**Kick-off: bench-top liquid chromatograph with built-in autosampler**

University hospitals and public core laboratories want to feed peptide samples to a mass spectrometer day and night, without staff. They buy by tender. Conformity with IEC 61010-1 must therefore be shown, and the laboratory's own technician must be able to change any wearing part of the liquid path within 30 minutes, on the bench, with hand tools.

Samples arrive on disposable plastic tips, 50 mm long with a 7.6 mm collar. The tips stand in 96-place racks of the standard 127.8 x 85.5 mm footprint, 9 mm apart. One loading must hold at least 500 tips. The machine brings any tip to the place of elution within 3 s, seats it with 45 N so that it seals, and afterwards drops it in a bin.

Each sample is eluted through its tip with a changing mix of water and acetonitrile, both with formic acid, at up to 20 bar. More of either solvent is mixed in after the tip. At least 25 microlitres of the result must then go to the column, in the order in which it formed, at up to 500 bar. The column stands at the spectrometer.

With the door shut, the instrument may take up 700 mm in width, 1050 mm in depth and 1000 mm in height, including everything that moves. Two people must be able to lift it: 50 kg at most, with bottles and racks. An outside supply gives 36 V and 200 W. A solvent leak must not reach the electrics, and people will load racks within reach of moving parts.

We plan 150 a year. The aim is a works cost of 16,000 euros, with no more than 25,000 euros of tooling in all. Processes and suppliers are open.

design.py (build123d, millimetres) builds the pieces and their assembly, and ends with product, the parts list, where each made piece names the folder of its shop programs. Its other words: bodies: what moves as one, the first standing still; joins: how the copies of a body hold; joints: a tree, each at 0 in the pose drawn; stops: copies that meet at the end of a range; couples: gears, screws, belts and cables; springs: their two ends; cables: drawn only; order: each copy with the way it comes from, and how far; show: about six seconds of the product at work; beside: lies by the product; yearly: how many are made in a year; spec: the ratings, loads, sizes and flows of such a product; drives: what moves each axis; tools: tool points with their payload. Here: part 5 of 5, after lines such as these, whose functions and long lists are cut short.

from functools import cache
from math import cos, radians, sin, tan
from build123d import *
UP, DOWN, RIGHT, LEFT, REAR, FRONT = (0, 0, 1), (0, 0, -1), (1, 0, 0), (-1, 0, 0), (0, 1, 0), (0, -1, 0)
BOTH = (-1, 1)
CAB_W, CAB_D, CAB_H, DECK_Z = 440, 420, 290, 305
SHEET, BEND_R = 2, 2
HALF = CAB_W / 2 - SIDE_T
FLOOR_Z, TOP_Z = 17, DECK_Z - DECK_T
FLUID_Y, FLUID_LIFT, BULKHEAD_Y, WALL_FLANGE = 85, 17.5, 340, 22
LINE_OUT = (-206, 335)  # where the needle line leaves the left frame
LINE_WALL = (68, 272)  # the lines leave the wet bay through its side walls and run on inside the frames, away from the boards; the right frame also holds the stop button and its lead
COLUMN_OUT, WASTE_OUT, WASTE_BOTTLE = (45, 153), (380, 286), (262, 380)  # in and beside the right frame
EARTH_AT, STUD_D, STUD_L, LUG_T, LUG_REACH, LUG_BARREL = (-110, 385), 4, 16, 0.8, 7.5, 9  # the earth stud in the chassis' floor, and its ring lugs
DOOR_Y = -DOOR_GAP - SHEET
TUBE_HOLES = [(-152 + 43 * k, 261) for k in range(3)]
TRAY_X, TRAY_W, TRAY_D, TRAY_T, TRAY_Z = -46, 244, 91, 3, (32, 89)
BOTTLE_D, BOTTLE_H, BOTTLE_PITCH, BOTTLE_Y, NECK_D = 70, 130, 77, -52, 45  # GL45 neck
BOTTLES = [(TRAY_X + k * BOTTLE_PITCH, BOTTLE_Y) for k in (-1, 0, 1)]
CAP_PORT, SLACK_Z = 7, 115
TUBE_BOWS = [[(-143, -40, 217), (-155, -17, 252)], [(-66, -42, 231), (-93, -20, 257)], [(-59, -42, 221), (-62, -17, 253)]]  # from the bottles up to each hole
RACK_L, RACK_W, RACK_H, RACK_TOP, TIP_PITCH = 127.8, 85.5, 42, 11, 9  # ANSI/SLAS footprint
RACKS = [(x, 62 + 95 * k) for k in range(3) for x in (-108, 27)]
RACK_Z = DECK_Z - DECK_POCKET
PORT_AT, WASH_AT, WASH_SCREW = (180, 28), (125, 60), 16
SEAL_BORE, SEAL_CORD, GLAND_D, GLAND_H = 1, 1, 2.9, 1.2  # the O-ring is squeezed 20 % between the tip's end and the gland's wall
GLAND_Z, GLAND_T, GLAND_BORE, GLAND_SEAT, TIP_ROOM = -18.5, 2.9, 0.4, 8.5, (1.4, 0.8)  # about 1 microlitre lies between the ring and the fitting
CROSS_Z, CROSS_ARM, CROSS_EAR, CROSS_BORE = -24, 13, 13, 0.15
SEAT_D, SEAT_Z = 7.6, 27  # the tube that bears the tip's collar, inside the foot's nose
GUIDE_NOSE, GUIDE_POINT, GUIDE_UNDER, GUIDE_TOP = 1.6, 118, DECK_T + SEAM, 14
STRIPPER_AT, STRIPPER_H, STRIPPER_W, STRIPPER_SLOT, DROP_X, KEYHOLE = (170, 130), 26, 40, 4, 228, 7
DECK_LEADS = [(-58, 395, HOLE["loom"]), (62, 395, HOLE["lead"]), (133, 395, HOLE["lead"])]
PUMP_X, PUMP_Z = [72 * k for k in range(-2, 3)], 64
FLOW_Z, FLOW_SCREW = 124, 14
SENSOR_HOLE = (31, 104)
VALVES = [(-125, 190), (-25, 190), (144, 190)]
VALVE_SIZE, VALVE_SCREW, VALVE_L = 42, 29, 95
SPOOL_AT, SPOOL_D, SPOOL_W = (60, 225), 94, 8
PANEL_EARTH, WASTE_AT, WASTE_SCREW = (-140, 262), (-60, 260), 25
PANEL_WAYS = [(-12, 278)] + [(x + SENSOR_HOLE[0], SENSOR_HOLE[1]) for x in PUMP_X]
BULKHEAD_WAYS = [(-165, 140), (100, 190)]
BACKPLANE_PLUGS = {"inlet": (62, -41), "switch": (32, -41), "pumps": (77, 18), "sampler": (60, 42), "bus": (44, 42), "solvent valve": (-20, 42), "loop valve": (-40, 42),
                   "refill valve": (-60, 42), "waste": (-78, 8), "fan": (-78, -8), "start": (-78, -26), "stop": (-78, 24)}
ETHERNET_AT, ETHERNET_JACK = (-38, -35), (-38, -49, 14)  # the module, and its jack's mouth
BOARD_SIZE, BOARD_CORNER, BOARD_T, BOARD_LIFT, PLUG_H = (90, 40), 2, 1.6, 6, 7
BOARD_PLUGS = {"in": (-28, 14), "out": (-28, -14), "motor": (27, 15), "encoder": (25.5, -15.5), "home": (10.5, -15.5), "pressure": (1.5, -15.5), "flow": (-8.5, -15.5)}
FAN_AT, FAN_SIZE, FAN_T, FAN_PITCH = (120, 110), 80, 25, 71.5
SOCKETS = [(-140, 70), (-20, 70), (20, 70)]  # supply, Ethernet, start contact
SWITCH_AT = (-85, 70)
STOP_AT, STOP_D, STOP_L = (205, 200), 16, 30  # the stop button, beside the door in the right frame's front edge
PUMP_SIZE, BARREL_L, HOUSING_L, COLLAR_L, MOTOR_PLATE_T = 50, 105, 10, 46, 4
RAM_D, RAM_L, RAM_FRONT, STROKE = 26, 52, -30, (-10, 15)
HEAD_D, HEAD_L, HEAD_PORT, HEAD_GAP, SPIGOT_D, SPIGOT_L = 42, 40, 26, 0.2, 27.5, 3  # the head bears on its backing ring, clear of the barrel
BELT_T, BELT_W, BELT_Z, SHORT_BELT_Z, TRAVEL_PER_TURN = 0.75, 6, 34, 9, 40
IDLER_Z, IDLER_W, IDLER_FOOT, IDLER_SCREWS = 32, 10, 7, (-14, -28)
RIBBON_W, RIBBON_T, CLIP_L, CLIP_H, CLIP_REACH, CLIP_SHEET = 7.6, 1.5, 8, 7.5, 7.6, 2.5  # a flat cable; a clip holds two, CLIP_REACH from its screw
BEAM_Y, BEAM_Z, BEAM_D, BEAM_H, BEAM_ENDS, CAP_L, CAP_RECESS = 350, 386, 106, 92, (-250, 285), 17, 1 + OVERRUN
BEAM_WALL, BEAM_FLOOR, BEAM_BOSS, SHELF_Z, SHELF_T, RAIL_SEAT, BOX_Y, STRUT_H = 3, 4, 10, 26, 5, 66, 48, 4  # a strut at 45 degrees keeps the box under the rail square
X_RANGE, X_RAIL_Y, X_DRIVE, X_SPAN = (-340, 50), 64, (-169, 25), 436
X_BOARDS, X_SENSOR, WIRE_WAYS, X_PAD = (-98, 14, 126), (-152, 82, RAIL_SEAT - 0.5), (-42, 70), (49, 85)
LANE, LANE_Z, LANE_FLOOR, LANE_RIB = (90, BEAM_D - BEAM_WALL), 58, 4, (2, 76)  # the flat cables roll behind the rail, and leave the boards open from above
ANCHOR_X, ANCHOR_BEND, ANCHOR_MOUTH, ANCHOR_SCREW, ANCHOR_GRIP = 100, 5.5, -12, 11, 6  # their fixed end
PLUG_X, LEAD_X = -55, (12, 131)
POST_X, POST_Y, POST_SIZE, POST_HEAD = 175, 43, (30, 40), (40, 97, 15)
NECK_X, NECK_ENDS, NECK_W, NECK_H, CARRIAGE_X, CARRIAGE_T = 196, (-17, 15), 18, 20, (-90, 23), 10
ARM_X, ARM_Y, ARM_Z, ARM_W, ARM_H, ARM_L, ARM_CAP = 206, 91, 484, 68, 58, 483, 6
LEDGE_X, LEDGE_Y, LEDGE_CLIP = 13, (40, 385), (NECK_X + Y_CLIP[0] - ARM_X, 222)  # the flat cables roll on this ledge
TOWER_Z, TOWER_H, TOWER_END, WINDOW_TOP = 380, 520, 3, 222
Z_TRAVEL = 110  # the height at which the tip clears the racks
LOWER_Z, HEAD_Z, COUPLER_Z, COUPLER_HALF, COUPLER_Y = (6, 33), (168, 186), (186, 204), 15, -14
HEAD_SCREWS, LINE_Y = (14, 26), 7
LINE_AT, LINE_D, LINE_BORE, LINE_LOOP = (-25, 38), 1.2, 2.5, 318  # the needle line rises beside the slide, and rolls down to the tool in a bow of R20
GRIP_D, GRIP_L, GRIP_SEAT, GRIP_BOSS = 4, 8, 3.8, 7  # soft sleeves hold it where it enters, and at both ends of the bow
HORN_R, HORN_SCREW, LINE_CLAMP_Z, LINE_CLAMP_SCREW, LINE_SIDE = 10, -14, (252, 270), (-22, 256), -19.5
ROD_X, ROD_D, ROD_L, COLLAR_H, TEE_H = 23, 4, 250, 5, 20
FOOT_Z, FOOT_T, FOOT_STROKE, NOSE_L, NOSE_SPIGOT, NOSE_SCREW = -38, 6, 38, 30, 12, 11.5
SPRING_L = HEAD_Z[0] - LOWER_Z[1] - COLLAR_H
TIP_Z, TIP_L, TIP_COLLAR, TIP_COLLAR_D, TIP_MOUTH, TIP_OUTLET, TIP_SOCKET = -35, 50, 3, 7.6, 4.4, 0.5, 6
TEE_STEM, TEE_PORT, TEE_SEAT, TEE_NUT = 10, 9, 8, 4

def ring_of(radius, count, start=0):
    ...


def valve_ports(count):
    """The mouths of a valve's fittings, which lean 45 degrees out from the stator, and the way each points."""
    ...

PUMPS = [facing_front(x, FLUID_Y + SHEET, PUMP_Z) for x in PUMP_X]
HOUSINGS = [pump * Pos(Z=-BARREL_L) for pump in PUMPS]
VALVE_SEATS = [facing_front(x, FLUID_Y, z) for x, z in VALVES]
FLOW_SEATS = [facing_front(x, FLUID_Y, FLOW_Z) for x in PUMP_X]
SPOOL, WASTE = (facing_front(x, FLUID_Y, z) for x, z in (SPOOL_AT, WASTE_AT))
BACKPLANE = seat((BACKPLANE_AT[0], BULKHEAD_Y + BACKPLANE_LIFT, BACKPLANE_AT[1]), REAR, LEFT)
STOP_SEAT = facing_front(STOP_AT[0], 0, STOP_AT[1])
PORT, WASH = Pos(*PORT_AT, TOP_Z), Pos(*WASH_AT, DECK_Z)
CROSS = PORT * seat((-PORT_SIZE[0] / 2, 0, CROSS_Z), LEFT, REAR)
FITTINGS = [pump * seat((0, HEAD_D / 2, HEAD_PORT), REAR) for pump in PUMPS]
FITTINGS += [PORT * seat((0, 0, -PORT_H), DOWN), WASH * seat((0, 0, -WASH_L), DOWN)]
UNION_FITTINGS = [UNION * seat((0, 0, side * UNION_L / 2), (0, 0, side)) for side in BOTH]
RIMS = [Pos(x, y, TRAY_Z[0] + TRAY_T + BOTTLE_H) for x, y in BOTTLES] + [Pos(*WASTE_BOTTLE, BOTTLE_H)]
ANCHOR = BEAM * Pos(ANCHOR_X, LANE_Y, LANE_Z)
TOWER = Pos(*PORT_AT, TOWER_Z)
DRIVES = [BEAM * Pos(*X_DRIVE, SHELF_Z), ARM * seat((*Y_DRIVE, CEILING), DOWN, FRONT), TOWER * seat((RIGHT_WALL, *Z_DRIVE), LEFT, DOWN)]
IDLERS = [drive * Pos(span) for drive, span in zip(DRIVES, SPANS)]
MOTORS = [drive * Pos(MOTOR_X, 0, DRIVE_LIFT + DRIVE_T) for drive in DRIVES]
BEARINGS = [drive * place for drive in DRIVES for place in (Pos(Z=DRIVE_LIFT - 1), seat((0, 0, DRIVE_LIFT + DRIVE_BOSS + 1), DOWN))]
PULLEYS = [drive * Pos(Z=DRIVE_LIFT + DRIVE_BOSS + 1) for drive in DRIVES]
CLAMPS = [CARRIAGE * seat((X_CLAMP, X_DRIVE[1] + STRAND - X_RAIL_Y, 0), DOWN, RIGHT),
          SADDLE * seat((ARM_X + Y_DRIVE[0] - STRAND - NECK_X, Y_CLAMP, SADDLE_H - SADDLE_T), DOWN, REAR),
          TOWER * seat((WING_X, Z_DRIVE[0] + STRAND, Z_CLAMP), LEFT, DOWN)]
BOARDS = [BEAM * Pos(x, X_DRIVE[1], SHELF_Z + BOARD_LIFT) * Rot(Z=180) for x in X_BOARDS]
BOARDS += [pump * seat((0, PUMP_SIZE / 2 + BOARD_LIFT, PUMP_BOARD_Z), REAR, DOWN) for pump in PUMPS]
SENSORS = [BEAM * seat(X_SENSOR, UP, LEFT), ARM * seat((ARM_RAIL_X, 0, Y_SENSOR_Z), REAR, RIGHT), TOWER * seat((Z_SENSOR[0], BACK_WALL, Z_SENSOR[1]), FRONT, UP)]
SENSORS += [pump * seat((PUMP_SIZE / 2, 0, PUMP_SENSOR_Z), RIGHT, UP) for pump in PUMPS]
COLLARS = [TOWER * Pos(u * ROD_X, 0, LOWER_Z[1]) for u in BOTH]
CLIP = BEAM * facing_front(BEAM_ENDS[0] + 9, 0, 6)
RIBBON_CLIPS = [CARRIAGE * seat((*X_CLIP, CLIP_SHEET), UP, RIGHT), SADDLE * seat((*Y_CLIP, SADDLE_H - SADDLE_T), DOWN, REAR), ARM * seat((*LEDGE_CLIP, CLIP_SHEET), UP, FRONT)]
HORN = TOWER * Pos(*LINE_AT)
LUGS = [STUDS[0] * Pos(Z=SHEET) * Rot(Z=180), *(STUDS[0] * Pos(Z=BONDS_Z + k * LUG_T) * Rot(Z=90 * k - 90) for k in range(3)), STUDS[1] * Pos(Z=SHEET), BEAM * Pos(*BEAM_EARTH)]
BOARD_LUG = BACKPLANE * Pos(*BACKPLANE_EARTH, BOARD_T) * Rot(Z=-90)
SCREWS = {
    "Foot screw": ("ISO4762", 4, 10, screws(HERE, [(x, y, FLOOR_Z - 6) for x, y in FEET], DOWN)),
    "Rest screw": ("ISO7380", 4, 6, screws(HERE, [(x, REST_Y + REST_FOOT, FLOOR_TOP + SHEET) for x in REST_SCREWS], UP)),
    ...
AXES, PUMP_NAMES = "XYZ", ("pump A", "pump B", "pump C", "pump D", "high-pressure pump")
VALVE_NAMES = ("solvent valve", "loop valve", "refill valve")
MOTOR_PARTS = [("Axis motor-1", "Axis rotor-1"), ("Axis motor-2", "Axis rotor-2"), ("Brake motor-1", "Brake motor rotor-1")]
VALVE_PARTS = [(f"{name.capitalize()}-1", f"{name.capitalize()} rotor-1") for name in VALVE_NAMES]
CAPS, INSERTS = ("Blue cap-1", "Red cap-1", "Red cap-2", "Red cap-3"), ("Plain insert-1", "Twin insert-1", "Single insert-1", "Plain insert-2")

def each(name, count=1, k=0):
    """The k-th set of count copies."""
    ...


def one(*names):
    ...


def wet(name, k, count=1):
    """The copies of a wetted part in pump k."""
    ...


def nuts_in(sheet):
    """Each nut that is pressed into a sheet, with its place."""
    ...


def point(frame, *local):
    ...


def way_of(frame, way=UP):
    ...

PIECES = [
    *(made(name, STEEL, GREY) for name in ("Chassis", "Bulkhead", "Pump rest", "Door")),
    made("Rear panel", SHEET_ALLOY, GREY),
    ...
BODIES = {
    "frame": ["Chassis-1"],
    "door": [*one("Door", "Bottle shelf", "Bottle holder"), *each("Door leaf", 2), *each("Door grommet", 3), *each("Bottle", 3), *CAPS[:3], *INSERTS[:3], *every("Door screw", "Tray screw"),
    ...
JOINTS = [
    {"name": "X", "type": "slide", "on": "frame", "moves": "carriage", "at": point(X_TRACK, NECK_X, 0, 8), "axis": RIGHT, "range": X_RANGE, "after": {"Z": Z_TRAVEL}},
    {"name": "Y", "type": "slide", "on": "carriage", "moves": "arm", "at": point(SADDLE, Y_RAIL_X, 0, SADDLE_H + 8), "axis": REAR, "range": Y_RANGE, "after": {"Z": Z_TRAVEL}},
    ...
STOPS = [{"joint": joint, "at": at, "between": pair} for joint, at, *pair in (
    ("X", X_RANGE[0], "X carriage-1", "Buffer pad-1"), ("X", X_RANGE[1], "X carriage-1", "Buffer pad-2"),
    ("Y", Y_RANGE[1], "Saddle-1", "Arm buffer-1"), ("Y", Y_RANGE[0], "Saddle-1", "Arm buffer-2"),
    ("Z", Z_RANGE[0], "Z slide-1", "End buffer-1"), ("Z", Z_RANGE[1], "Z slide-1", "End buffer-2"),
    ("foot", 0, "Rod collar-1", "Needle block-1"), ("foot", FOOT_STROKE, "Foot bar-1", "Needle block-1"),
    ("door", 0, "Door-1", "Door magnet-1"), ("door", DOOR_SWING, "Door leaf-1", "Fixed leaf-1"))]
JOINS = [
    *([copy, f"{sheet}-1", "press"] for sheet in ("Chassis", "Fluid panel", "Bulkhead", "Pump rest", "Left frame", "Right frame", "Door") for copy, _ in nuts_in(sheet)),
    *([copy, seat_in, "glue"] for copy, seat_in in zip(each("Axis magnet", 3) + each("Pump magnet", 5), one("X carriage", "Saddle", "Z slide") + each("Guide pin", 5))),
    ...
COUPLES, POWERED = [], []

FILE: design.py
# Belt axes: 0.09 N m x 3.75 x 0.85 on a pitch radius of 6.37 mm gives 45 N, and the driver's 2.5 A give 65 N; 400 mm/s is 2250 rpm at the motor.
# The long belt isn't led round the clamp but fixed to it, and draws it 40 mm a turn of the pulley
for k, (axis, base, speed) in enumerate(zip(AXES, ("frame", "arm", "arm"), (400, 400, 250))):
    n, (case, rotor), hub_screws = k + 1, MOTOR_PARTS[k], each("Pulley screw, thread lock", 3, k)
    BODIES[f"{axis} rotor"] = [rotor, f"Motor pinion-{n}", hub_screws[0]]
    BODIES[f"{axis} pulley"] = [f"Pulley shaft-{n}", f"Reduction pulley-{n}", f"Drive pulley-{n}", f"Bearing spacer-{n}", *hub_screws[1:], *each("Bearing inner ring", 2, k)]
    BODIES[f"{axis} idler"] = [f"Idler-{n}"]
    for body, place in (("rotor", MOTORS[k]), ("pulley", PULLEYS[k]), ("idler", IDLERS[k] * Pos(Z=IDLER_Z + IDLER_W / 2))):
        JOINTS.append({"name": f"{axis} {body}", "type": "hinge", "on": base, "moves": f"{axis} {body}", "at": point(place, 0, 0, 0), "axis": way_of(place)})
    COUPLES += [{"follows": f"{axis} pulley", "drive": axis, "ratio": -360 / TRAVEL_PER_TURN, "between": [f"Drive pulley-{n}", f"Belt clamp-{n}"], "belt": f"{axis} belt-1"},
                {"follows": f"{axis} idler", "drive": f"{axis} pulley", "between": [f"Idler-{n}", f"Drive pulley-{n}"], "belt": f"{axis} belt-1"},
                {"follows": f"{axis} rotor", "drive": f"{axis} pulley", "between": [f"Motor pinion-{n}", f"Reduction pulley-{n}"], "belt": f"Reduction belt-{n}"}]
    JOINS += [[copy, f"Drive block-{n}", "press"] for copy in each("Bearing outer ring", 2, k)]
    POWERED.append({"joint": axis, "by": [case, rotor], "rated": 45, "peak": 65, "speed": speed, "brake": axis == "Z"})

# Pumps: 500 bar on the 2 mm piston is 157 N, and 20 bar on the 4 mm one 25 N. A stroke gives 79 and 314 microlitres.
# The gear motor could give far more: the coupling slips at 0.05 N m, which is 280 N, 900 bar on the 2 mm piston, and a quarter of what support unit and screw bear.
# So all that the high-pressure pump feeds is rated for 1000 bar: seals, both sensors, refill and loop valves, loop, capillaries, fittings and union.
# Likewise, a low-pressure pump's seals, sensors, valve, capillaries, tee and cross bear what it gives against a blocked line.
for k, name in enumerate(PUMP_NAMES):
    n = k + 1
    BODIES[f"{name} ram"] = [f"Ram-{n}", f"Ball nut-{n}", f"Guide pin-{n}", f"Pump magnet-{n}", f"Piston keeper-{n}", *each("Nut screw", 2, k), *each("Keeper screw", 2, k), *wet("piston", k)]
    BODIES[f"{name} screw"] = [f"Ball screw-{n}", f"Lock nut, thread lock-{n}", f"Coupling-{n}", f"Pump motor shaft-{n}", f"Support rings-{n}", *each("Coupling screw, thread lock", 2, k)]
    JOINTS += [{"name": name, "type": "slide", "on": "frame", "moves": f"{name} ram", "at": point(PUMPS[k], 0, 0, RAM_FRONT), "axis": FRONT, "range": STROKE},
               {"name": f"{name} screw", "type": "hinge", "on": "frame", "moves": f"{name} screw", "at": point(HOUSINGS[k], 0, 0, 0), "axis": FRONT}]
    COUPLES.append({"follows": f"{name} screw", "drive": name, "ratio": -360, "between": [f"Ball screw-{n}", f"Ball nut-{n}"], "unit": True})
    STOPS += [{"joint": name, "at": end, "between": [f"Guide pin-{n}", f"Pump barrel-{n}"]} for end in STROKE]
    JOINS.append([f"Guide pin-{n}", f"Ram-{n}", "press"])
    POWERED.append({"joint": name, "by": [f"Pump motor-{n}", f"Pump motor shaft-{n}"], "rated": 250, "peak": 280, "speed": 0.6})

# Solvent valve: at 0 each of pumps A to D draws from its bottle, at 30 it feeds its flow sensor.
# Refill valve: the high-pressure pump draws from its bottle at 0, feeds its flow sensor at 60, and is purged to waste at 120.
# Loop valve, ports 0 to 5: cross, loop in, high-pressure pump, column, loop out, waste. At 0 the gradient fills the loop; at 60 it leaves
#   for the column in the order that it came in, and the cross goes to waste.
for name, (case, rotor), place, step, torque in zip(VALVE_NAMES, VALVE_PARTS, VALVE_SEATS, (30, 60, 120), (1, 1.5, 1.5)):
    BODIES[name] = [rotor]
    JOINTS.append({"name": name, "type": "hinge", "on": "frame", "moves": name, "at": point(place, 0, 0, 0), "axis": FRONT, "range": (0, step)})
    POWERED.append({"joint": name, "by": [case, rotor], "rated": torque, "peak": 2 * torque, "speed": 300})


# ---------------------------------------------------------------- cables and tubes

def cable(d, finish, *way, smooth=False, bend=4):
    """way: points, and before them the name of the body that carries them. Corners are bent at so many diameters; a smooth line arches through its points."""
    spots = []
    for item in way:
        if isinstance(item, str):
            body = item
        else:
            spots.append((body, Vector(item)))
    through = []
    for k, (body, p) in enumerate(spots):
        back, ahead = p - spots[max(k - 1, 0)][1], spots[min(k + 1, len(spots) - 1)][1] - p
        if smooth or not back.length or not ahead.length:
            through.append((body, p, sum((leg.normalized() for leg in (back, ahead) if leg.length), Vector())))
            continue
        shares = (0.9 if k == 1 else 0.48) * back.length, (0.9 if k == len(spots) - 2 else 0.48) * ahead.length
        reach = min(bend * d * max(tan(radians(back.get_angle(ahead) / 2)), 0.5), *shares)
        through += [(body, p - back.normalized() * reach, back), (body, p + ahead.normalized() * reach, ahead)]
    return {"d": d, "finish": finish, "through": [[body, [round(v, 2) for v in p], [round(v, 3) for v in to.normalized()]] for body, p, to in through]}


def plug(board, name, rise=0):
    return point(board, *{**BOARD_PLUGS, **BACKPLANE_PLUGS}[name], BOARD_T + PLUG_H + rise)


def from_plug(board, name, rise=13):
    return plug(board, name), plug(board, name, rise)


def from_lug(lug, rise=14):
    return point(lug, LUG_REACH, 0, LUG_BARREL), point(lug, LUG_REACH, 0, LUG_BARREL + rise)


def chain_lead(a, b):
    """From one board in the beam to the next: it arches over both plugs, and dips under the belt and its clamp between them."""
    (x, y, z), (_, far, _) = plug(a, "out", OVER_PLUG), plug(b, "in")
    return cable(3, LEAD, "frame", *from_plug(a, "out", OVER_PLUG), (x + 26, y, z), (x + 46, y - 1, UNDER_BELT), (x + 66, far + 1, UNDER_BELT), (x + 86, far, z), *from_plug(b, "in", OVER_PLUG)[::-1])


def from_port(frame, at, way, lane):
    """Out of a fitting on the fluid panel, and forward into a lane behind the door."""
    mouth = Vector(point(frame, *at))
    clear = mouth + Vector(way_of(frame, way)) * 9
    return tuple(mouth), tuple(clear), (clear.X, lane, clear.Z)


def valve_port(k, number, lane):
    return from_port(VALVE_SEATS[k], *valve_ports(6 if k else 12)[number], lane)


def fitting(k, lane):
    return from_port(FITTINGS[k], (0, 0, 8), UP, lane)


def flow_port(k, side, lane):
    return from_port(FLOW_SEATS[k], (24 * side, 0, 10), (side, 0, 0), lane)


def cross_port(k, lane):
    x, y = ring_of(CROSS_ARM, 4, 45)[k]
    return from_port(CROSS, (x, y, 4), (x, y, 0), lane)


def capillary(start, end):
    return cable(0.8, CAPILLARY, "frame", *start, *end[::-1])


def solvent_line(hole, shift, bottle, side, end):
    (x, z), (u, v), (bx, by), rim = TUBE_HOLES[hole], shift, BOTTLES[bottle], TRAY_Z[0] + TRAY_T + BOTTLE_H
    bx, by = bx + side * CAP_PORT, by + v / 2
    bow = [Vector(p) + Vector(spread * u, v, v) for p, spread in zip(TUBE_BOWS[hole], (2.5, 1))]
    outside = cable(1.6, "white plastic", "door", (bx, by, rim - BOTTLE_H + 3.8), (bx, by, rim), (bx, by, rim + 12), *bow, (x + u, DOOR_Y - 3, z + v), (x + u, 2, z + v), smooth=True)
    port_x, lane, _ = end[-1]
    slack = (x + u, lane, SLACK_Z), (port_x, lane, SLACK_Z)  # hangs behind the door, and lets it swing
    inside = cable(1.6, "white plastic", "door", (x + u, 2, z + v), "frame", (x + u, lane, z + v), *slack, *end[::-1])
    return {**outside, "through": outside["through"] + inside["through"][1:]}


def to_right(start, u, v):
    """Across the wet bay, and through its right wall into the frame. u and v part the lines in the grommet."""
    y, z = LINE_WALL[0] + u, LINE_WALL[1] + v
    return *start, (150 - u, start[-1][1], z), (150 - u, y, z), (HALF + 9 - u, y, z)


def waste_line(d, start, u, v, side):
    """It ends in the waste bottle's cap, above the liquid."""
    x, (y, z), down = HALF + 9 - u, WASTE_OUT, WASTE_BOTTLE[0] + side * CAP_PORT
    return cable(d, "white plastic", "frame", *to_right(start, u, v), (x, 90, z - 7 + v), (x, y - 15, z - 7 + v), (x, y + u, z + v), (down, y + u, z + v),
                 (down, y + (u + v) / 4, BOTTLE_H + 30), (down, y + (u + v) / 4, BOTTLE_H))


def ribbon_way(k, z):
    """Where the flat cable of drive board k passes the shelf."""
    return WIRE_WAYS[k - 1] + (3.5, 0)[k - 1], BEAM_Y + X_DRIVE[1] - (1, 3.5)[k - 1], z


def rolling_cable(k, *tail):
    """From drive board k through the duct and the anchor into the lane, where it rolls; by the carriage's clip and the neck to the saddle's clip;
    rolling again on the arm's ledge. Each loop travels half of its axis' range. Cable 1 lies outside in the beam, and inside in the arm."""
    def layer(clip, order):
        return point(clip, 0, CLIP_REACH, (order + 0.5) * RIBBON_T)

    inner, floor, duct = k - 1, BEAM_Z + LANE_Z, BEAM_Z + 6 + 6 * k
    (_, y, upper), (lane, _, wing), (_, _, ledge) = layer(RIBBON_CLIPS[0], 1 - inner), layer(RIBBON_CLIPS[1], 1 - inner), layer(RIBBON_CLIPS[2], 1 - inner)
    lower, loop_x, loop_y, shift = floor + (inner + 0.5) * RIBBON_T, 11 + inner * RIBBON_T, 465.5 + inner * RIBBON_T, (inner - 0.5) * RIBBON_T
    neck_x, neck_y, cross = NECK_X + NECK_ENDS[1] + 2.8 - 1.6 * inner, BEAM_Y + X_RAIL_Y, wing - 5
    elbow = [point(ANCHOR, u + shift, 0, v + shift) for u, v in ((0, -ANCHOR_BEND), (0, ANCHOR_BEND), (ANCHOR_MOUTH - 1, ANCHOR_BEND))]
    return cable(RIBBON_T, "#d8d8d0 plastic", "frame", *from_plug(BOARDS[k], "motor", 12), ribbon_way(k, UNDER_BELT), ribbon_way(k, duct), (ANCHOR_X - 30, y, duct), (ANCHOR_X + shift, y, duct),
                 *elbow, (ANCHOR_X - 45, y, lower), (loop_x, y, lower), (loop_x, y, upper),
                 "carriage", (NECK_X, y, upper), (215, y, upper), (215, neck_y + 14, upper), (neck_x, neck_y, upper),
                 (neck_x, neck_y, cross), (lane, neck_y, cross), (lane, neck_y + 14, wing), (lane, neck_y + 22, wing), (lane, loop_y, wing),
                 "arm", (lane, loop_y, ledge), (lane, ARM_Y + LEDGE_CLIP[1] - 10, ledge), *tail, bend=9)

# Supply: 36 V, 5.5 A from an outside 200 W unit, through the supply socket, the switch and a transistor against reversed poles to the backplane.
# Earth: the unit is of class I, and brings its earth to the chassis' stud. Leads bond that to the backplane's 0 V, to the beam, and to the bare fluid panel,
#   which earths the valves and the column's union: the electrospray's current drains there. The coat is masked under each lug.
# Drive rail: 36 V, 5 A, through the backplane's relay, which drops on a fault or lost communication. The rail is charged through 22 ohm before the relay closes,
#   and the controller reads it, so it finds a welded contact. Each branch has a fuse that the supply can blow. The rail runs with the CAN pair
#   from the "sampler" plug (3.15 A) to drive boards 1 to 3 (X, Y and Z motors, 2.5 A peak each; the Z brake on the fourth half bridge of board 3),
#   from the "pumps" plug (2 A) to drive boards 4 to 8 (steppers, 1 A each), and from three valve plugs (2 A) to the actuators, which move in turn.
#   The sampler's supply enters at board 1 by the thick cable; its CAN pair enters at board 3 by a grey one from the "bus" plug, and ends at board 1.
#   The other grey lead is the beam's earth.
# 24 V, 0.6 A from the backplane (1 A fuse): the fan, and the waste pump on a switched output.
# Plugs on the backplane are alike only where their pins are: supplies VH 2-way, switch VH 3-way, supply with CAN VH 4-way, waste pump XH 2-way, fan XH 3-way,
#   start contact PH 2-way, sampler's bus PH 3-way, stop button PH 4-way.
# 3.3 V, 0.5 A on every board: controller, encoder, Hall sensors, home switch, on the pumps the pressure and flow sensors, and on the backplane the Ethernet module.
# An axis takes its datum from the encoder's first index pulse after the home switch.
# The Y and Z flat cables are each two 12-core ribbons, 7.6 wide, one on the other. One has three cores a phase, and the brake. The other has encoder, Hall sensors and
#   home switch inside a foil screen, whose drain wire ends on the board's ground; X's encoder lead is screened too. They fan out at the boards, which clamp and filter each line.
# The needle line is two PEEK capillaries, 0.36 x 0.1, in one sleeve: solvents A and B stay apart as far as the needle's tee.
# The stop button latches. One of its contacts breaks the circuit of the relay's coil, and the other tells the controller.
LEAD, SIGNAL, EARTH, LINE, CAPILLARY = "black rubber", "grey plastic", "#7fae2a plastic", "#55554f plastic", "#b8862d plastic"
OVER_PLUG, UNDER_BELT = 22, BEAM_Z + SHELF_Z + 26  # a mated supply plug is 16.5 high, and its lead turns above that
SLEEVE_ENDS = (-175, LINE_WALL[0], 236), point(TOWER, 0, LINE_Y, 110)
CABLES = [
    *(cable(d, LEAD, "frame", (x, CAB_D - depth, z), (x, 378, z), *from_plug(BACKPLANE, name, 21)[::-1]) for d, (x, z), depth, name in (
        (4, SOCKETS[0], 24, "inlet"), (4, SWITCH_AT, 15, "switch"), (3, SOCKETS[2], 24, "start"))),
    cable(5, SIGNAL, "frame", (SOCKETS[1][0], CAB_D - 24, SOCKETS[1][1]), (SOCKETS[1][0], 362, SOCKETS[1][1]), *(point(BACKPLANE * Pos(*ETHERNET_JACK), 0, -v, 0) for v in (25, 0))),
    cable(2.5, LEAD, "frame", (FAN_AT[0] - FAN_SIZE / 2, 402, FAN_AT[1]), (60, 402, FAN_AT[1]), *from_plug(BACKPLANE, "fan", 20)[::-1]),
    cable(2.5, LEAD, "frame", point(STOP_SEAT, 0, 0, -STOP_L), (STOP_AT[0], 240, STOP_AT[1]), (BULKHEAD_WAYS[1][0] + 4, 300, BULKHEAD_WAYS[1][1] + 5),
          (BULKHEAD_WAYS[1][0] + 4, 372, BULKHEAD_WAYS[1][1] + 5), *from_plug(BACKPLANE, "stop", 15)[::-1]),
    cable(6, LEAD, "frame", *from_plug(BACKPLANE, "sampler", 38), (*DECK_LEADS[0][:2], 272), (*DECK_LEADS[0][:2], 322), (PLUG_X, BEAM_Y + POST_Y, BEAM_Z - 38)),
    cable(4, LEAD, "frame", *from_plug(BACKPLANE, "pumps", 22), (BULKHEAD_WAYS[0][0], 378, BULKHEAD_WAYS[0][1]), (BULKHEAD_WAYS[0][0], 300, BULKHEAD_WAYS[0][1]), *from_plug(BOARDS[3], "in", 30)[::-1]),
    *(cable(3, LEAD, "frame", *from_plug(a, "out", OVER_PLUG), *from_plug(b, "in", OVER_PLUG)[::-1]) for a, b in zip(BOARDS[3:], BOARDS[4:])),
    *(cable(3, LEAD, "frame", *from_plug(BACKPLANE, name, OVER_PLUG + 8 - 4 * k), (BULKHEAD_WAYS[1][0] + 4 - 4 * k, 386 - 4 * k, BULKHEAD_WAYS[1][1] - 3),
            (BULKHEAD_WAYS[1][0] + 4 - 4 * k, 300, BULKHEAD_WAYS[1][1] - 3), (x, 230 + 15 * k, z), (x, FLUID_Y + VALVE_L, z)) for k, (name, (x, z)) in enumerate(zip(VALVE_NAMES, VALVES))),
    cable(2.5, LEAD, "frame", *from_plug(BACKPLANE, "waste", 12), (BULKHEAD_WAYS[1][0], 369, BULKHEAD_WAYS[1][1] + 2), (BULKHEAD_WAYS[1][0], 310, BULKHEAD_WAYS[1][1] + 2),
          (PANEL_WAYS[0][0], 190, PANEL_WAYS[0][1]), (PANEL_WAYS[0][0], 68, PANEL_WAYS[0][1]), (WASTE_AT[0] + 18, 68, WASTE_AT[1] + 5)),
    cable(3.5, LEAD, "frame", (PLUG_X, BEAM_Y + POST_Y, BEAM_Z + 8), (PLUG_X, BEAM_Y + POST_Y, BEAM_Z + 15), (WIRE_WAYS[0] - 2, 373, BEAM_Z + 15), (WIRE_WAYS[0] - 2, 373, 422),
          (WIRE_WAYS[0], 361, 450), *from_plug(BOARDS[0], "in", OVER_PLUG + 2)[::-1]),
    *(chain_lead(a, b) for a, b in zip(BOARDS[:2], BOARDS[1:3])),
    cable(3, SIGNAL, "frame", *from_plug(BOARDS[2], "out", OVER_PLUG), (128, 389, 448.6), (104, 387, UNDER_BELT + 2), (WIRE_WAYS[1] - 2, 378, UNDER_BELT + 2), (WIRE_WAYS[1] - 2, 378, 400),
          (LEAD_X[1], BEAM_Y + POST_Y, 400), (LEAD_X[1], BEAM_Y + POST_Y, 340), (*DECK_LEADS[2][:2], 315), (*DECK_LEADS[2][:2], 262), (-70, 385, 262), *from_plug(BACKPLANE, "bus", 20)[::-1]),
    cable(2.5, EARTH, "frame", (SOCKETS[0][0] + 5, CAB_D - 24, SOCKETS[0][1] - 5), (SOCKETS[0][0] + 5, 384, SOCKETS[0][1] - 5), *from_lug(LUGS[0], 25)[::-1]),
    cable(2.5, EARTH, "frame", *from_lug(BOARD_LUG, 11), *from_lug(LUGS[1], 20)[::-1]),
    cable(3, SIGNAL, "frame", *from_lug(LUGS[5], 13), (WIRE_WAYS[1] + 2, 378, 434), (WIRE_WAYS[1] + 2, 378, 396.5), (LEAD_X[0], BEAM_Y + POST_Y, 396.5), (LEAD_X[0], BEAM_Y + POST_Y, 376),
          (*DECK_LEADS[1][:2], 338), (*DECK_LEADS[1][:2], 250), (50, 388, 47), *from_lug(LUGS[2])[::-1]),
    cable(2.5, EARTH, "frame", *from_lug(LUGS[4]), (-160, 140, 240), (-160, 300, BULKHEAD_WAYS[0][1] - 4), (-160, 370, BULKHEAD_WAYS[0][1] - 4), *from_lug(LUGS[3], 50)[::-1]),
    cable(2.5, LEAD, "frame", *from_plug(BOARDS[0], "motor", 13), (-194, 359, 441)),
    cable(2.5, SIGNAL, "frame", *from_plug(BOARDS[0], "encoder", 13), (-193, 390, 441)),
    cable(1.5, SIGNAL, "frame", *from_plug(BOARDS[0], "home", 7), (WIRE_WAYS[0], 379, 433.6), (WIRE_WAYS[0], 379, 404), (-60, 406, 402), (-225, 412, 402), (-240, 420, 420),
          (-240, 420, 444), (-236, 432, 456), (-225, 432, 453), point(SENSORS[0], 15, 0, 1.5)),
    *(cable(1.5, SIGNAL, "frame", *from_plug(BOARDS[k], name, 9), ribbon_way(k, UNDER_BELT - 3), ribbon_way(k, 416)) for k in (1, 2) for name in ("encoder", "home")),
    rolling_cable(1, (235.5, 296, 495), (235.5, 310, 495), (235.5, 515, 495), (227, 536, 500)),
    rolling_cable(2, (229.6, 138, 487.25), (229.6, 138, 524), (225, 110, 524), (225, 72, 524), (241, 72, 540), (241, 72, 866), (212, 72, 866), (212, 65, 866)),
    cable(1.5, SIGNAL, "arm", (206, 92.5, 519.5), (212, 97, 519.5), (226, 97, 514), (235.5, 112, 501), (235.5, 520, 501), (229, 538, 503)),
    cable(1.5, SIGNAL, "arm", point(SENSORS[2], 15, 0, 1.5), (165, 76.5, 845), (165, 76.5, 866), (195, 70, 866), (195, 63, 866)),
    *(cable(0.4, CAPILLARY, "frame", *flow_port(k, 1, 7 + k), (SLEEVE_ENDS[0][0], 7 + k, 200), (*SLEEVE_ENDS[0][:2], 215), SLEEVE_ENDS[0], bend=20) for k in range(2)),
    cable(LINE_D, LINE, "frame", SLEEVE_ENDS[0], (SLEEVE_ENDS[0][0], *LINE_WALL), (LINE_OUT[0], *LINE_WALL), (*LINE_OUT, 288), (*LINE_OUT, 312), bend=8),
    # the needle line's arch gives it slack for the far corner of X and Y; its bow inside the tower takes up Z, and rolls half as far
    cable(LINE_D, LINE, "frame", (*LINE_OUT, 312), (-216, 338, 335), point(CLIP, 0, -5, 3.5), point(CLIP, 0, 5, 3.5), (-243, 312, 440), (-214, 218, 480), (-165, 97, 486), (-95, -10, 465),
          (-17, -27, 428), "arm", (70, 16, 387), *(point(HORN, *p) for p in ((-26, -9, -11), (-11, -3, -11), (-3, -1, -7.8), (0, 0, 0), (0, 0, GRIP_L + 2))), smooth=True),
    cable(LINE_D, LINE, "arm", point(HORN, 0, 0, GRIP_L + 2), point(HORN, 0, 0, LINE_CLAMP_Z[0]), "slide", point(HORN, 0, 0, LINE_LOOP), point(TOWER, 0, LINE_Y, LINE_LOOP), SLEEVE_ENDS[1], bend=16),
    *(cable(0.4, CAPILLARY, "slide", SLEEVE_ENDS[1], *(point(TOWER, *p) for p in ((0, LINE_Y, 100), (u * TEE_PORT, 0, 72), (u * TEE_PORT, 0, LOWER_Z[1] + TEE_H + TEE_NUT))), bend=30) for u in BOTH),
    solvent_line(0, (-1.5, 1.6), 0, -1, valve_port(0, 0, 12)), solvent_line(0, (1.5, 1.6), 0, 1, valve_port(0, 6, 15)), solvent_line(0, (0, -1.6), 0, 1, valve_port(2, 0, 9)),
    solvent_line(1, (0, 1.6), 1, -1, valve_port(0, 3, 18)), solvent_line(2, (0, -1.6), 1, -1, valve_port(0, 9, 12)),
    cable(1.6, "white plastic", "door", *(point(RIMS[1], *p) for p in ((CAP_PORT, 0, -100), (CAP_PORT, 0, 0), (CAP_PORT, 0, 13), (38, 0, 31))),
          *(point(RIMS[2], *p) for p in ((-CAP_PORT, 0, 13), (-CAP_PORT, 0, 0), (-CAP_PORT, 0, -100))), smooth=True),
    *(capillary(fitting(k, 14 + k), valve_port(0, 3 * k + 1, 14 + k)) for k in range(4)),
    *(capillary(valve_port(0, 3 * k + 2, 19 + k), flow_port(k, -1, 19 + k)) for k in range(4)),
    capillary(fitting(5, 43.5)[:2], cross_port(0, 43.5)[:2] + ((168, 43.5, 246),)),
    capillary(flow_port(2, 1, 5), cross_port(1, 5)), capillary(flow_port(3, 1, 7), cross_port(3, 7)[:2] + ((157, 43.5, 288.5), (157, 7, 282))), capillary(cross_port(2, 3), valve_port(1, 0, 3)),
    capillary(valve_port(1, 1, 22), from_port(SPOOL, (-SPOOL_D / 2 - 0.5, 0, 4), LEFT, 22)),
    capillary(from_port(SPOOL, (0, -SPOOL_D / 2 - 0.5, 4), FRONT, 24), valve_port(1, 4, 24)),
    capillary(fitting(4, 18), from_port(VALVE_SEATS[2], (0, 0, 46), UP, 18)), capillary(valve_port(2, 1, 20), flow_port(4, 1, 20)), capillary(flow_port(4, -1, 11), valve_port(1, 2, 11)),
    cable(1.6, "white plastic", "frame", *fitting(6, 26), *from_port(WASTE, (-8, 0, 42), UP, 26)[::-2]),
    capillary(valve_port(1, 3, 23), from_port(UNION_FITTINGS[0], (0, 0, 8), UP, 23)),
    cable(0.8, CAPILLARY, "frame", point(UNION_FITTINGS[1], 0, 0, 8), (CAB_W / 2, *COLUMN_OUT)),  # the transfer line, which goes on to the column at the spectrometer
    waste_line(0.8, valve_port(1, 5, 13), 0, 2, 1), waste_line(0.8, valve_port(2, 2, 25), -2, 0, 1), waste_line(1.6, from_port(WASTE, (8, 0, 42), UP, 30)[::2], 0, -1.5, -1),
]
for x, board, sensor in zip(PUMP_X, BOARDS[3:], SENSORS[3:]):
    hole_x, hole_z, motor_y, top = x + SENSOR_HOLE[0], SENSOR_HOLE[1], FLUID_Y + SHEET + BARREL_L + HOUSING_L + COLLAR_L + MOTOR_PLATE_T + 55, PUMP_Z + 21
    CABLES += [
        cable(3, LEAD, "frame", *from_plug(board, "motor"), (x - 8.7, motor_y, top + 26), (x - 8.7, motor_y, top)),
        cable(2.5, SIGNAL, "frame", *from_plug(board, "encoder"), (x, motor_y + 21, top + 26), (x, motor_y + 21, PUMP_Z + 15)),
        cable(2, SIGNAL, "frame", (x + 6.5, 30, PUMP_Z), (hole_x, 30, PUMP_Z), (hole_x, 45, hole_z - 2), (hole_x, 105, hole_z - 2), (hole_x, 125, 117), *from_plug(board, "pressure", 13.4)[::-1]),
        cable(2, SIGNAL, "frame", (x + 10, 76, FLOW_Z - 7), (x + 10, 70, hole_z + 2), (hole_x, 70, hole_z + 2), (hole_x, 105, hole_z + 2), (hole_x - 4, 120, 113), *from_plug(board, "flow", 9.4)[::-1]),
        cable(1.5, SIGNAL, "frame", point(sensor, -5, 0, 1.5), point(sensor, -14, 0, 3), (x + 28, 155, 111), *from_plug(board, "home", 7.4)[::-1]),
    ]


# ---------------------------------------------------------------- order of assembly

def put(copies, way, travel=40):
    return [{"put": [copies] if isinstance(copies, str) else copies, "from": way, "travel": travel}]


def led_in(copies, *moves):
    return [{"put": copies, "path": moves}]


def turn_in(name, count=None, k=0):
    """Drives the k-th set of count screws, those of one direction in one step."""
    _, _, length, places = SCREWS[name]
    count, steps = count or len(places), {}
    for copy, place in zip(each(name, count, k), places[k * count:]):
        steps.setdefault(way_of(place), []).append(copy)
    return [step for way, copies in steps.items() for step in put(copies, way, length + 4)]


def press_in(sheet):
    steps = {}
    for copy, place in nuts_in(sheet):
        steps.setdefault(way_of(place), []).append(copy)
    return [step for way, copies in steps.items() for step in put(copies, way, 5)]


def buffer_steps(rings, k, *moves):
    return [*led_in(each("Buffer sleeve", len(rings), k), *moves), *led_in(rings, *moves), *turn_in("Buffer screw", len(rings), k)]


def group(name, first, steps):
    return {"group": name, "steps": [{"put": first}, *steps]}


def aside(name, first, steps, way, travel):
    """Builds a group on the bench, starting from first, and fits it."""
    return [group(name, first, steps), *put(f"@{name}", way, travel)]


def laid_in(*copies):
    return [{"put": list(copies), "in_place": "threaded"}]


def bearing_steps(k):
    lower, upper = (put([f"Bearing outer ring-{i + 1}", f"Bearing inner ring-{i + 1}"], way_of(BEARINGS[i], DOWN)) for i in (2 * k, 2 * k + 1))
    return [*lower, *put(f"Bearing spacer-{k + 1}", way_of(DRIVES[k])), *upper]


def board_steps(k):
    return [*put(each("Board spacer", 4, k), UP, 10), *put(each("Drive board", 1, k), UP, 70), *turn_in("Board screw", 4, k)]


def sensor_steps(k):
    return [*put(each("Home switch", 1, k), way_of(SENSORS[k]), 12), *turn_in("Sensor screw", 1, k)]


def drive_steps(k, way, travel):
    """The short belt slips over the pinion and then onto the large pulley, which has no flanges. The motor is drawn back to tension it, and only then screwed tight."""
    n, out, back = k + 1, way_of(DRIVES[k]), way_of(DRIVES[k], DOWN)
    unit = [*bearing_steps(k), *put(f"Pulley shaft-{n}", out, 50), *put(list(MOTOR_PARTS[k]), out), *put([f"Motor pinion-{n}", f"Reduction pulley-{n}"], back), *put(f"Drive pulley-{n}", out),
            *turn_in("Pulley screw, thread lock", 3, k), *laid_in(f"Reduction belt-{n}"), *turn_in("Motor screw, thread lock", 3, k)]
    return [*put(each("Drive spacer", 4, k), out, 10), *aside(f"{AXES[k]} drive", [f"Drive block-{n}"], unit, way, travel), *turn_in("Drive screw", 4, k)]


def idler_steps(k, way):
    n = k + 1
    wheel = [*put([f"Idler-{n}", f"Idler race-{n}"], way_of(DRIVES[k])), *turn_in("Idler screw, thread lock", 1, k)]
    return [*aside(f"{AXES[k]} idler", [f"Idler bracket-{n}"], wheel, way, 70), *turn_in("Tension screw, thread lock", 2, k)]


def clamp_steps(k):
    return [*put(each("Belt clamp", 1, k), way_of(CLAMPS[k]), 15), *turn_in("Clamp screw", 2, k)]


def clip_steps(k):
    return [*put(each("Ribbon clip", 1, k), way_of(RIBBON_CLIPS[k]), 10), *turn_in("Clip screw", 1, k)]


def pump_steps(k):
    n, name = k + 1, PUMP_NAMES[k]
    ram = [*put([f"Ball screw-{n}", f"Ball nut-{n}"], REAR), *turn_in("Nut screw", 2, k), *put(wet("piston", k), FRONT, 15), *put(f"Piston keeper-{n}", FRONT, 50), *turn_in("Keeper screw", 2, k)]
    support = [*put([f"Support unit-{n}", f"Support rings-{n}"], REAR, 15), *turn_in("Support screw", 4, k)]
    motor = [*put(f"Motor plate-{n}", FRONT), *turn_in("Gearbox screw", 4, k)]
    cassette = [*aside(f"{name} ram", [f"Ram-{n}"], ram, REAR, 125), *put(f"Guide pin-{n}", RIGHT, 20), *put(f"Pump magnet-{n}", RIGHT, 10), *sensor_steps(3 + k),
                *aside(f"{name} bearings", [f"Bearing housing-{n}"], support, REAR, 40), *put(f"Lock nut, thread lock-{n}", REAR, 35), *put(f"Coupling-{n}", REAR, 20),
                *aside(f"{name} motor", [f"Pump motor-{n}", f"Pump motor shaft-{n}"], motor, REAR, 50), *turn_in("Tie bolt", 4, k), *turn_in("Coupling screw, thread lock", 2, k)]
    second_seal, seal = wet("seal", k, 2)
    ring = put(second_seal, REAR, 10)
    head = [*put(seal, REAR, 10), *put(wet("back-up", k), REAR, 10), *put(f"Pressure sensor-{n}" if k < 4 else "High-pressure sensor-1", FRONT, 15), *put(f"Fitting-{n}", UP, 10)]
    return [*aside(name, [f"Pump barrel-{n}"], cassette, REAR, 360), *turn_in("Pump screw", 2, k), *turn_in("Barrel screw", 1, k), *board_steps(3 + k),
            *put(f"Seal retainer-{n}", FRONT, 100), *aside(f"{name} ring", wet("ring", k), ring, FRONT, 100), *aside(f"{name} head", wet("head", k), head, FRONT, 100), *turn_in("Head bolt", 2, k)]


def bottle_steps(k):
    return aside(f"bottle {k + 1}", each("Bottle", 1, k), [*put(INSERTS[k], UP, 10), *put(CAPS[k], UP)], UP, 70)


PAST_LEDGE = (0, 0, -20), (-12, 0, 0), (0, 0, -50)
TOOL_STEPS = [
    *put("Needle tee-1", UP, 20), *put("Needle-1", DOWN, 25), *put("Tip-1", DOWN, 50),
    *aside("foot", one("Foot bar"), [*put("Foot nose-1", DOWN, 15), *turn_in("Nose screw"), *put(each("Foot rod", 2), UP, 15)], DOWN, 215),
    *put(each("Rod collar", 2), UP, 190), *turn_in("Collar screw, thread lock"), *put(each("Foot spring", 2), UP, 190), *put("Tool stem-1", UP, 170),
    *aside("tool head", one("Tool head"), [*put("Tool coupling-1", UP, 20), *turn_in("Tool head screw"), *put("Line sleeve-3", UP, 12)], UP, 60)]
# The sampler is built and tried on a stand. It goes onto its posts in one piece, and comes off by the four post bolts and three leads.
SAMPLER_STEPS = [
    *put(each("Post head", 2), DOWN, 20), *turn_in("Beam screw"), *turn_in("Rear beam screw"),
    *put(one("Sampler plug", "Left guard bracket", "Right guard bracket"), DOWN, 20), *turn_in("Bracket screw"),
    *put(each("Beam grommet", 2), DOWN, 10), *put(each("Shelf grommet", 2), UP, 10),
    *put("X rail-1", UP), *turn_in("X rail screw"), *sensor_steps(0), *drive_steps(0, UP, 80), *idler_steps(0, UP), *(step for k in range(3) for step in board_steps(k)),
    *put("Earth lug-6", UP, 70), *turn_in("Earth screw"), *put("Ribbon anchor-1", UP), *turn_in("Anchor screw"), *put(each("X block", 2), RIGHT, 170),
    *aside("X carriage", one("X carriage"), [*clamp_steps(0), *clip_steps(0), *put("Axis magnet-1", DOWN, 10)], UP, 50), *turn_in("X block screw"), *laid_in("X belt-1"),
    *aside("left cap", one("Left beam cap"), [*put("Buffer pad-1", RIGHT, 15), *put("Tube clip-1", FRONT, 10)], LEFT, 20),
    *aside("right cap", one("Right beam cap"), put("Buffer pad-2", LEFT, 15), RIGHT, 20), *turn_in("Beam cap screw"),
    *put("Beam cover-1", FRONT, 70), *put("Rear beam cover-1", REAR, 40), *turn_in("Beam cover screw"),
    *aside("saddle", one("Saddle"), [*put(each("Y block", 2), UP, 20), *turn_in("Y block screw"), *clamp_steps(1), *clip_steps(1), *put("Axis magnet-2", FRONT, 10)], UP, 20), *turn_in("Saddle screw"),
    *aside("arm", one("Arm"), [*put("Y rail-1", DOWN, 70), *turn_in("Y rail screw"), *clip_steps(2), *drive_steps(1, DOWN, 70), *buffer_steps(["Arm buffer-2"], 1, *PAST_LEDGE),
                               *put("Arm cap-1", REAR, 10), *turn_in("Arm cap screw")], REAR, 400),
    *buffer_steps(["Arm buffer-1"], 0, *PAST_LEDGE), *idler_steps(1, FRONT), *laid_in("Y belt-1"), *put(one("Idler cover", "Drive cover"), DOWN, 55), *turn_in("Nip cover screw"),
    *aside("tower mount", one("Tower mount"), [*put(each("Dowel", 2), REAR, 10), *put(each("Dowel", 2, 1), FRONT, 10), *sensor_steps(1)], FRONT, 20), *turn_in("Mount screw"),
    *aside("tower", one("Tower spine"), [
        *put("Z rail-1", FRONT, 120), *turn_in("Z rail screw"), *put(each("Z block", 2), UP, 500), *buffer_steps(each("End buffer", 2), 1, (0, -120, 0)), *sensor_steps(2), *drive_steps(2, LEFT, 120),
        group("Z slide", one("Z slide"), [*clamp_steps(2), *put("Axis magnet-3", REAR, 10)]), *led_in(["@Z slide"], (0, -10, 0), (0, 0, -240)), *turn_in("Z block screw"),
        *idler_steps(2, LEFT), *laid_in("Z belt-1"), *aside("line clamp", one("Line clamp"), put("Line sleeve-2", UP, 12), FRONT, 120), *turn_in("Line clamp screw"),
        *aside("tower frame", one("Tower frame"), [*put("Line horn-1", DOWN, 15), *turn_in("Horn screw"), *put("Line sleeve-1", UP, 12)], DOWN, 20), *turn_in("Tower frame screw")], FRONT, 40),
    *turn_in("Spine screw"), *put("Tower grommet-1", FRONT, 18),
    group("tool", one("Needle block"), TOOL_STEPS), *led_in(["@tool"], (0, 0, 97), (0, -3.5, 0), (-110, 0, 0)), *turn_in("Needle block screw"), *turn_in("Tool coupling screw"),
    *put("Tower window-1", UP, 530), *put("Tower cover-1", UP, 310), *put("Tower cap-1", UP, 15), *turn_in("Tower cap screw")]
ORDER = [
    {"put": ["Chassis-1"]}, *(step for k, way in enumerate((RIGHT, LEFT)) for step in put(each("Frame standoff", 4, k) + each("Panel standoff", 4, k), way)),
    *put("Line grommet-1", LEFT, 10), *put(["Line grommet-2", "Line grommet-3"], RIGHT, 10), *press_in("Chassis"), *put("Earth stud-1", DOWN, 20), *put(each("Foot", 4), DOWN, 10), *turn_in("Foot screw"),
    *aside("pump rest", one("Pump rest"), press_in("Pump rest"), UP, 290), *turn_in("Rest screw"),
    *aside("fluid panel", one("Fluid panel"), [*press_in("Fluid panel"), *put("Earth stud-2", FRONT, 20), *put("Earth lug-5", REAR, 20), *put("Earth nut-3", REAR, 20)], FRONT, 120),
    *turn_in("Wall screw", 4), *put(each("Panel grommet", len(PANEL_WAYS)), FRONT, 10),
    *(step for k in range(5) for step in pump_steps(k)),
    *(step for parts in VALVE_PARTS for step in put(list(parts), FRONT, 190)), *turn_in("Valve screw"),
    *put([*each("Flow sensor", 4), "High-pressure flow sensor-1"], FRONT, 100), *turn_in("Flow sensor screw"), *put(one("Union bracket", "Waste pump"), FRONT, 100), *turn_in("Waste pump screw"),
    *turn_in("Union bracket screw"), *put("Column union-1", RIGHT, 20), *put("Union nut-1", LEFT, 15), *put("Fitting-7", LEFT, 15), *put("Fitting-8", RIGHT, 15),
    *aside("loop", one("Loop spool"), put("Storage loop-1", REAR, 15), FRONT, 100), *turn_in("Spool screw"), *led_in(["Drip tray-1"], (0, 0, 2.5), (0, -125, 0)),
    *aside("bulkhead", one("Bulkhead"), [*press_in("Bulkhead"), *put(each("Backplane standoff", 6), FRONT, 15), *put(each("Bulkhead grommet", 2), REAR, 10)], REAR, 100), *turn_in("Wall screw", 4, 1),
    *put(each("Post foot", 2), REAR, 60), *turn_in("Post foot screw"),
    *aside("left frame", one("Left frame"), [*press_in("Left frame"), *put("Frame grommet-1", UP, 10)], LEFT, 50),
    *aside("right frame", one("Right frame"), [*put(each("Door magnet", 2), FRONT, 10), *press_in("Right frame"), *put(["Line grommet-4", "Line grommet-5"], RIGHT, 10),
                                                *put("Stop button-1", FRONT, 40), *put("Stop nut-1", REAR, 40)], RIGHT, 50),
    *turn_in("Frame screw"), *put("Side panel-1", LEFT, 15), *put("Side panel-2", RIGHT, 15), *turn_in("Panel screw"), *put("Backplane-1", REAR, 90), *put("Board lug-1", REAR, 20), *turn_in("Backplane screw"),
    *aside("deck", one("Deck"), [*put("Wash well-1", UP, 50), *turn_in("Wash screw"), *put("Drain fitting-1", DOWN, 15)], UP, 70), *turn_in("Deck screw"),
    *aside("port plate", one("Port plate"), [
        *aside("port", one("Port body"), [*put("Port gland-1", UP, 25), *put("Port seal-1", UP, 25), *put("Fitting-6", DOWN, 15), *put("Mixing cross-1", LEFT, 10), *turn_in("Cross screw")], DOWN, 20),
        *turn_in("Port screw"), *put("Port guide-1", UP)], UP, 70), *turn_in("Plate screw"),
    *put("Tip chute-1", UP, 100), *put("Stripper-1", UP, 20), *turn_in("Stripper screw"), *put(["Supply grommet-1", *each("Deck grommet", 2)], UP, 15), *put(each("Post", 2), UP, 20),
    *aside("sampler", one("Beam"), SAMPLER_STEPS, UP, 90), *turn_in("Post bolt"),
    *(step for copy in ("lug-1", "nut-1", "lug-2", "lug-3", "lug-4", "nut-2") for step in put(f"Earth {copy}", UP, 20)),
    *aside("rear panel", one("Rear panel"), [*put(one("Fan", "Supply socket", "Ethernet socket", "Start socket"), FRONT, 15), *turn_in("Fan screw"), *turn_in("Socket screw"),
                                             *put("Power switch-1", REAR, 25)], REAR, 40), *turn_in("Rear screw"),
    *aside("door", one("Door"), [*press_in("Door"), *put(each("Door grommet", 3), FRONT, 10), *put(one("Fixed leaf", "Door leaf"), FRONT, 15), *put(["Fixed leaf-2", "Door leaf-2"], FRONT, 15),
                                 *turn_in("Door screw"), *put(one("Bottle shelf", "Bottle holder"), FRONT, 15), *turn_in("Tray screw")], FRONT, 20), *turn_in("Hinge screw"),
    *(step for k in range(4) for step in bottle_steps(k)), *(step for k in range(6) for step in put(each("Rack box", 1, k) + each("Rack top", 1, k), UP, 70)),
    *put("Guard-1", FRONT, 520), *put(each("Guard washer", 2), LEFT, 10), *put(each("Guard washer", 2, 1), RIGHT, 10), *turn_in("Guard screw"), *put("Bin-1", RIGHT, 30),
]

WELL = (RACKS[2][0] - 2.5 * TIP_PITCH - PORT_AT[0], RACKS[2][1] + TIP_PITCH / 2 - PORT_AT[1])
DROP = (DROP_X - PORT_AT[0], STRIPPER_AT[1] - KEYHOLE - PORT_AT[1])
COLLAR_Z, NOSE_Z = TOWER_Z + TIP_Z - TIP_COLLAR, TOWER_Z + FOOT_Z - NOSE_L
ON_RACK = RACK_Z + RACK_H + RACK_TOP
PICKED = {"Z": ON_RACK - COLLAR_Z, "foot": COLLAR_Z - NOSE_Z}
SEATED = {"Z": TOP_Z + SEAT_Z - COLLAR_Z, "foot": GUIDE_TOP - SEAT_Z + COLLAR_Z - NOSE_Z}
product = {
    "name": "LC autosampler robot",
    "yearly": 150,
    "pieces": {name: entry for piece in PIECES for name, entry in piece.items()},
    "bodies": BODIES,
    "joins": JOINS,
    "joints": JOINTS,
    "stops": STOPS,
    "couples": COUPLES,
    "drives": POWERED,
    "tools": [{"on": "Needle-1", "at": point(TOWER, 0, 0, TIP_Z - 6), "payload_kg": 0.001}],
    "springs": [{"copy": f"Foot spring-{k + 1}", "from": ["foot", point(collar, 0, 0, COLLAR_H)], "to": ["slide", point(collar, 0, 0, COLLAR_H + SPRING_L)]} for k, collar in enumerate(COLLARS)],
    "cables": CABLES,
    "order": ORDER,
    "beside": ["Bin-1", "Bottle-4"],
    "show": [
        {"move": {name: STROKE[0] for name in PUMP_NAMES}, "seconds": 0.3},  # the pumps refill while the axes rest
        {"move": {"Z": Z_TRAVEL}, "seconds": 0.3},
        {"move": {"X": WELL[0], "Y": WELL[1]}, "seconds": 1},
        {"move": {"Z": ON_RACK - NOSE_Z}, "seconds": 0.3}, {"move": PICKED, "seconds": 0.25}, {"move": {"Z": ON_RACK - NOSE_Z, "foot": 0}, "seconds": 0.25},
        {"move": {"Z": Z_TRAVEL}, "seconds": 0.3}, {"move": {"X": 0, "Y": 0, "solvent valve": 30}, "seconds": 1},
        {"move": {"Z": -1, "refill valve": 60}, "seconds": 0.5}, {"move": SEATED, "seconds": 0.2},
        {"move": {name: STROKE[1] for name in PUMP_NAMES[:4]}, "seconds": 0.5},  # the gradient goes through the tip into the loop
        {"move": {"Z": -1, "foot": 0, "loop valve": 60}, "seconds": 0.2}, {"move": {"Z": 60}, "seconds": 0.3},
        {"move": {"X": DROP[0], "Y": DROP[1], PUMP_NAMES[4]: STROKE[1]}, "seconds": 0.6},  # and from there to the column
    ],
    "spec": {"grams": 43000, "volts": 36, "watts": 200,
             "loads": [{"on": "Needle-1", "newtons": 45, "way": UP}, {"in": "High-pressure head-1", "bar": 500}, {"in": "Low-pressure head-1", "bar": 20}],
             "flows": [*({"of": "water", "bar": bar, "in": point(PUMPS[k], 0, 0, HEAD_PORT - 4), "out": point(FITTINGS[k], 0, 0, 7), "bore": 0.7} for k, bar in ((0, 20), (4, 500))),
                       {"of": "water", "bar": 20, "in": point(PORT, 0, 0, GLAND_Z - GLAND_H - TIP_ROOM[1] / 2), "out": point(FITTINGS[5], 0, 0, 7), "open": SEATED, "bore": 0.3}]},
}
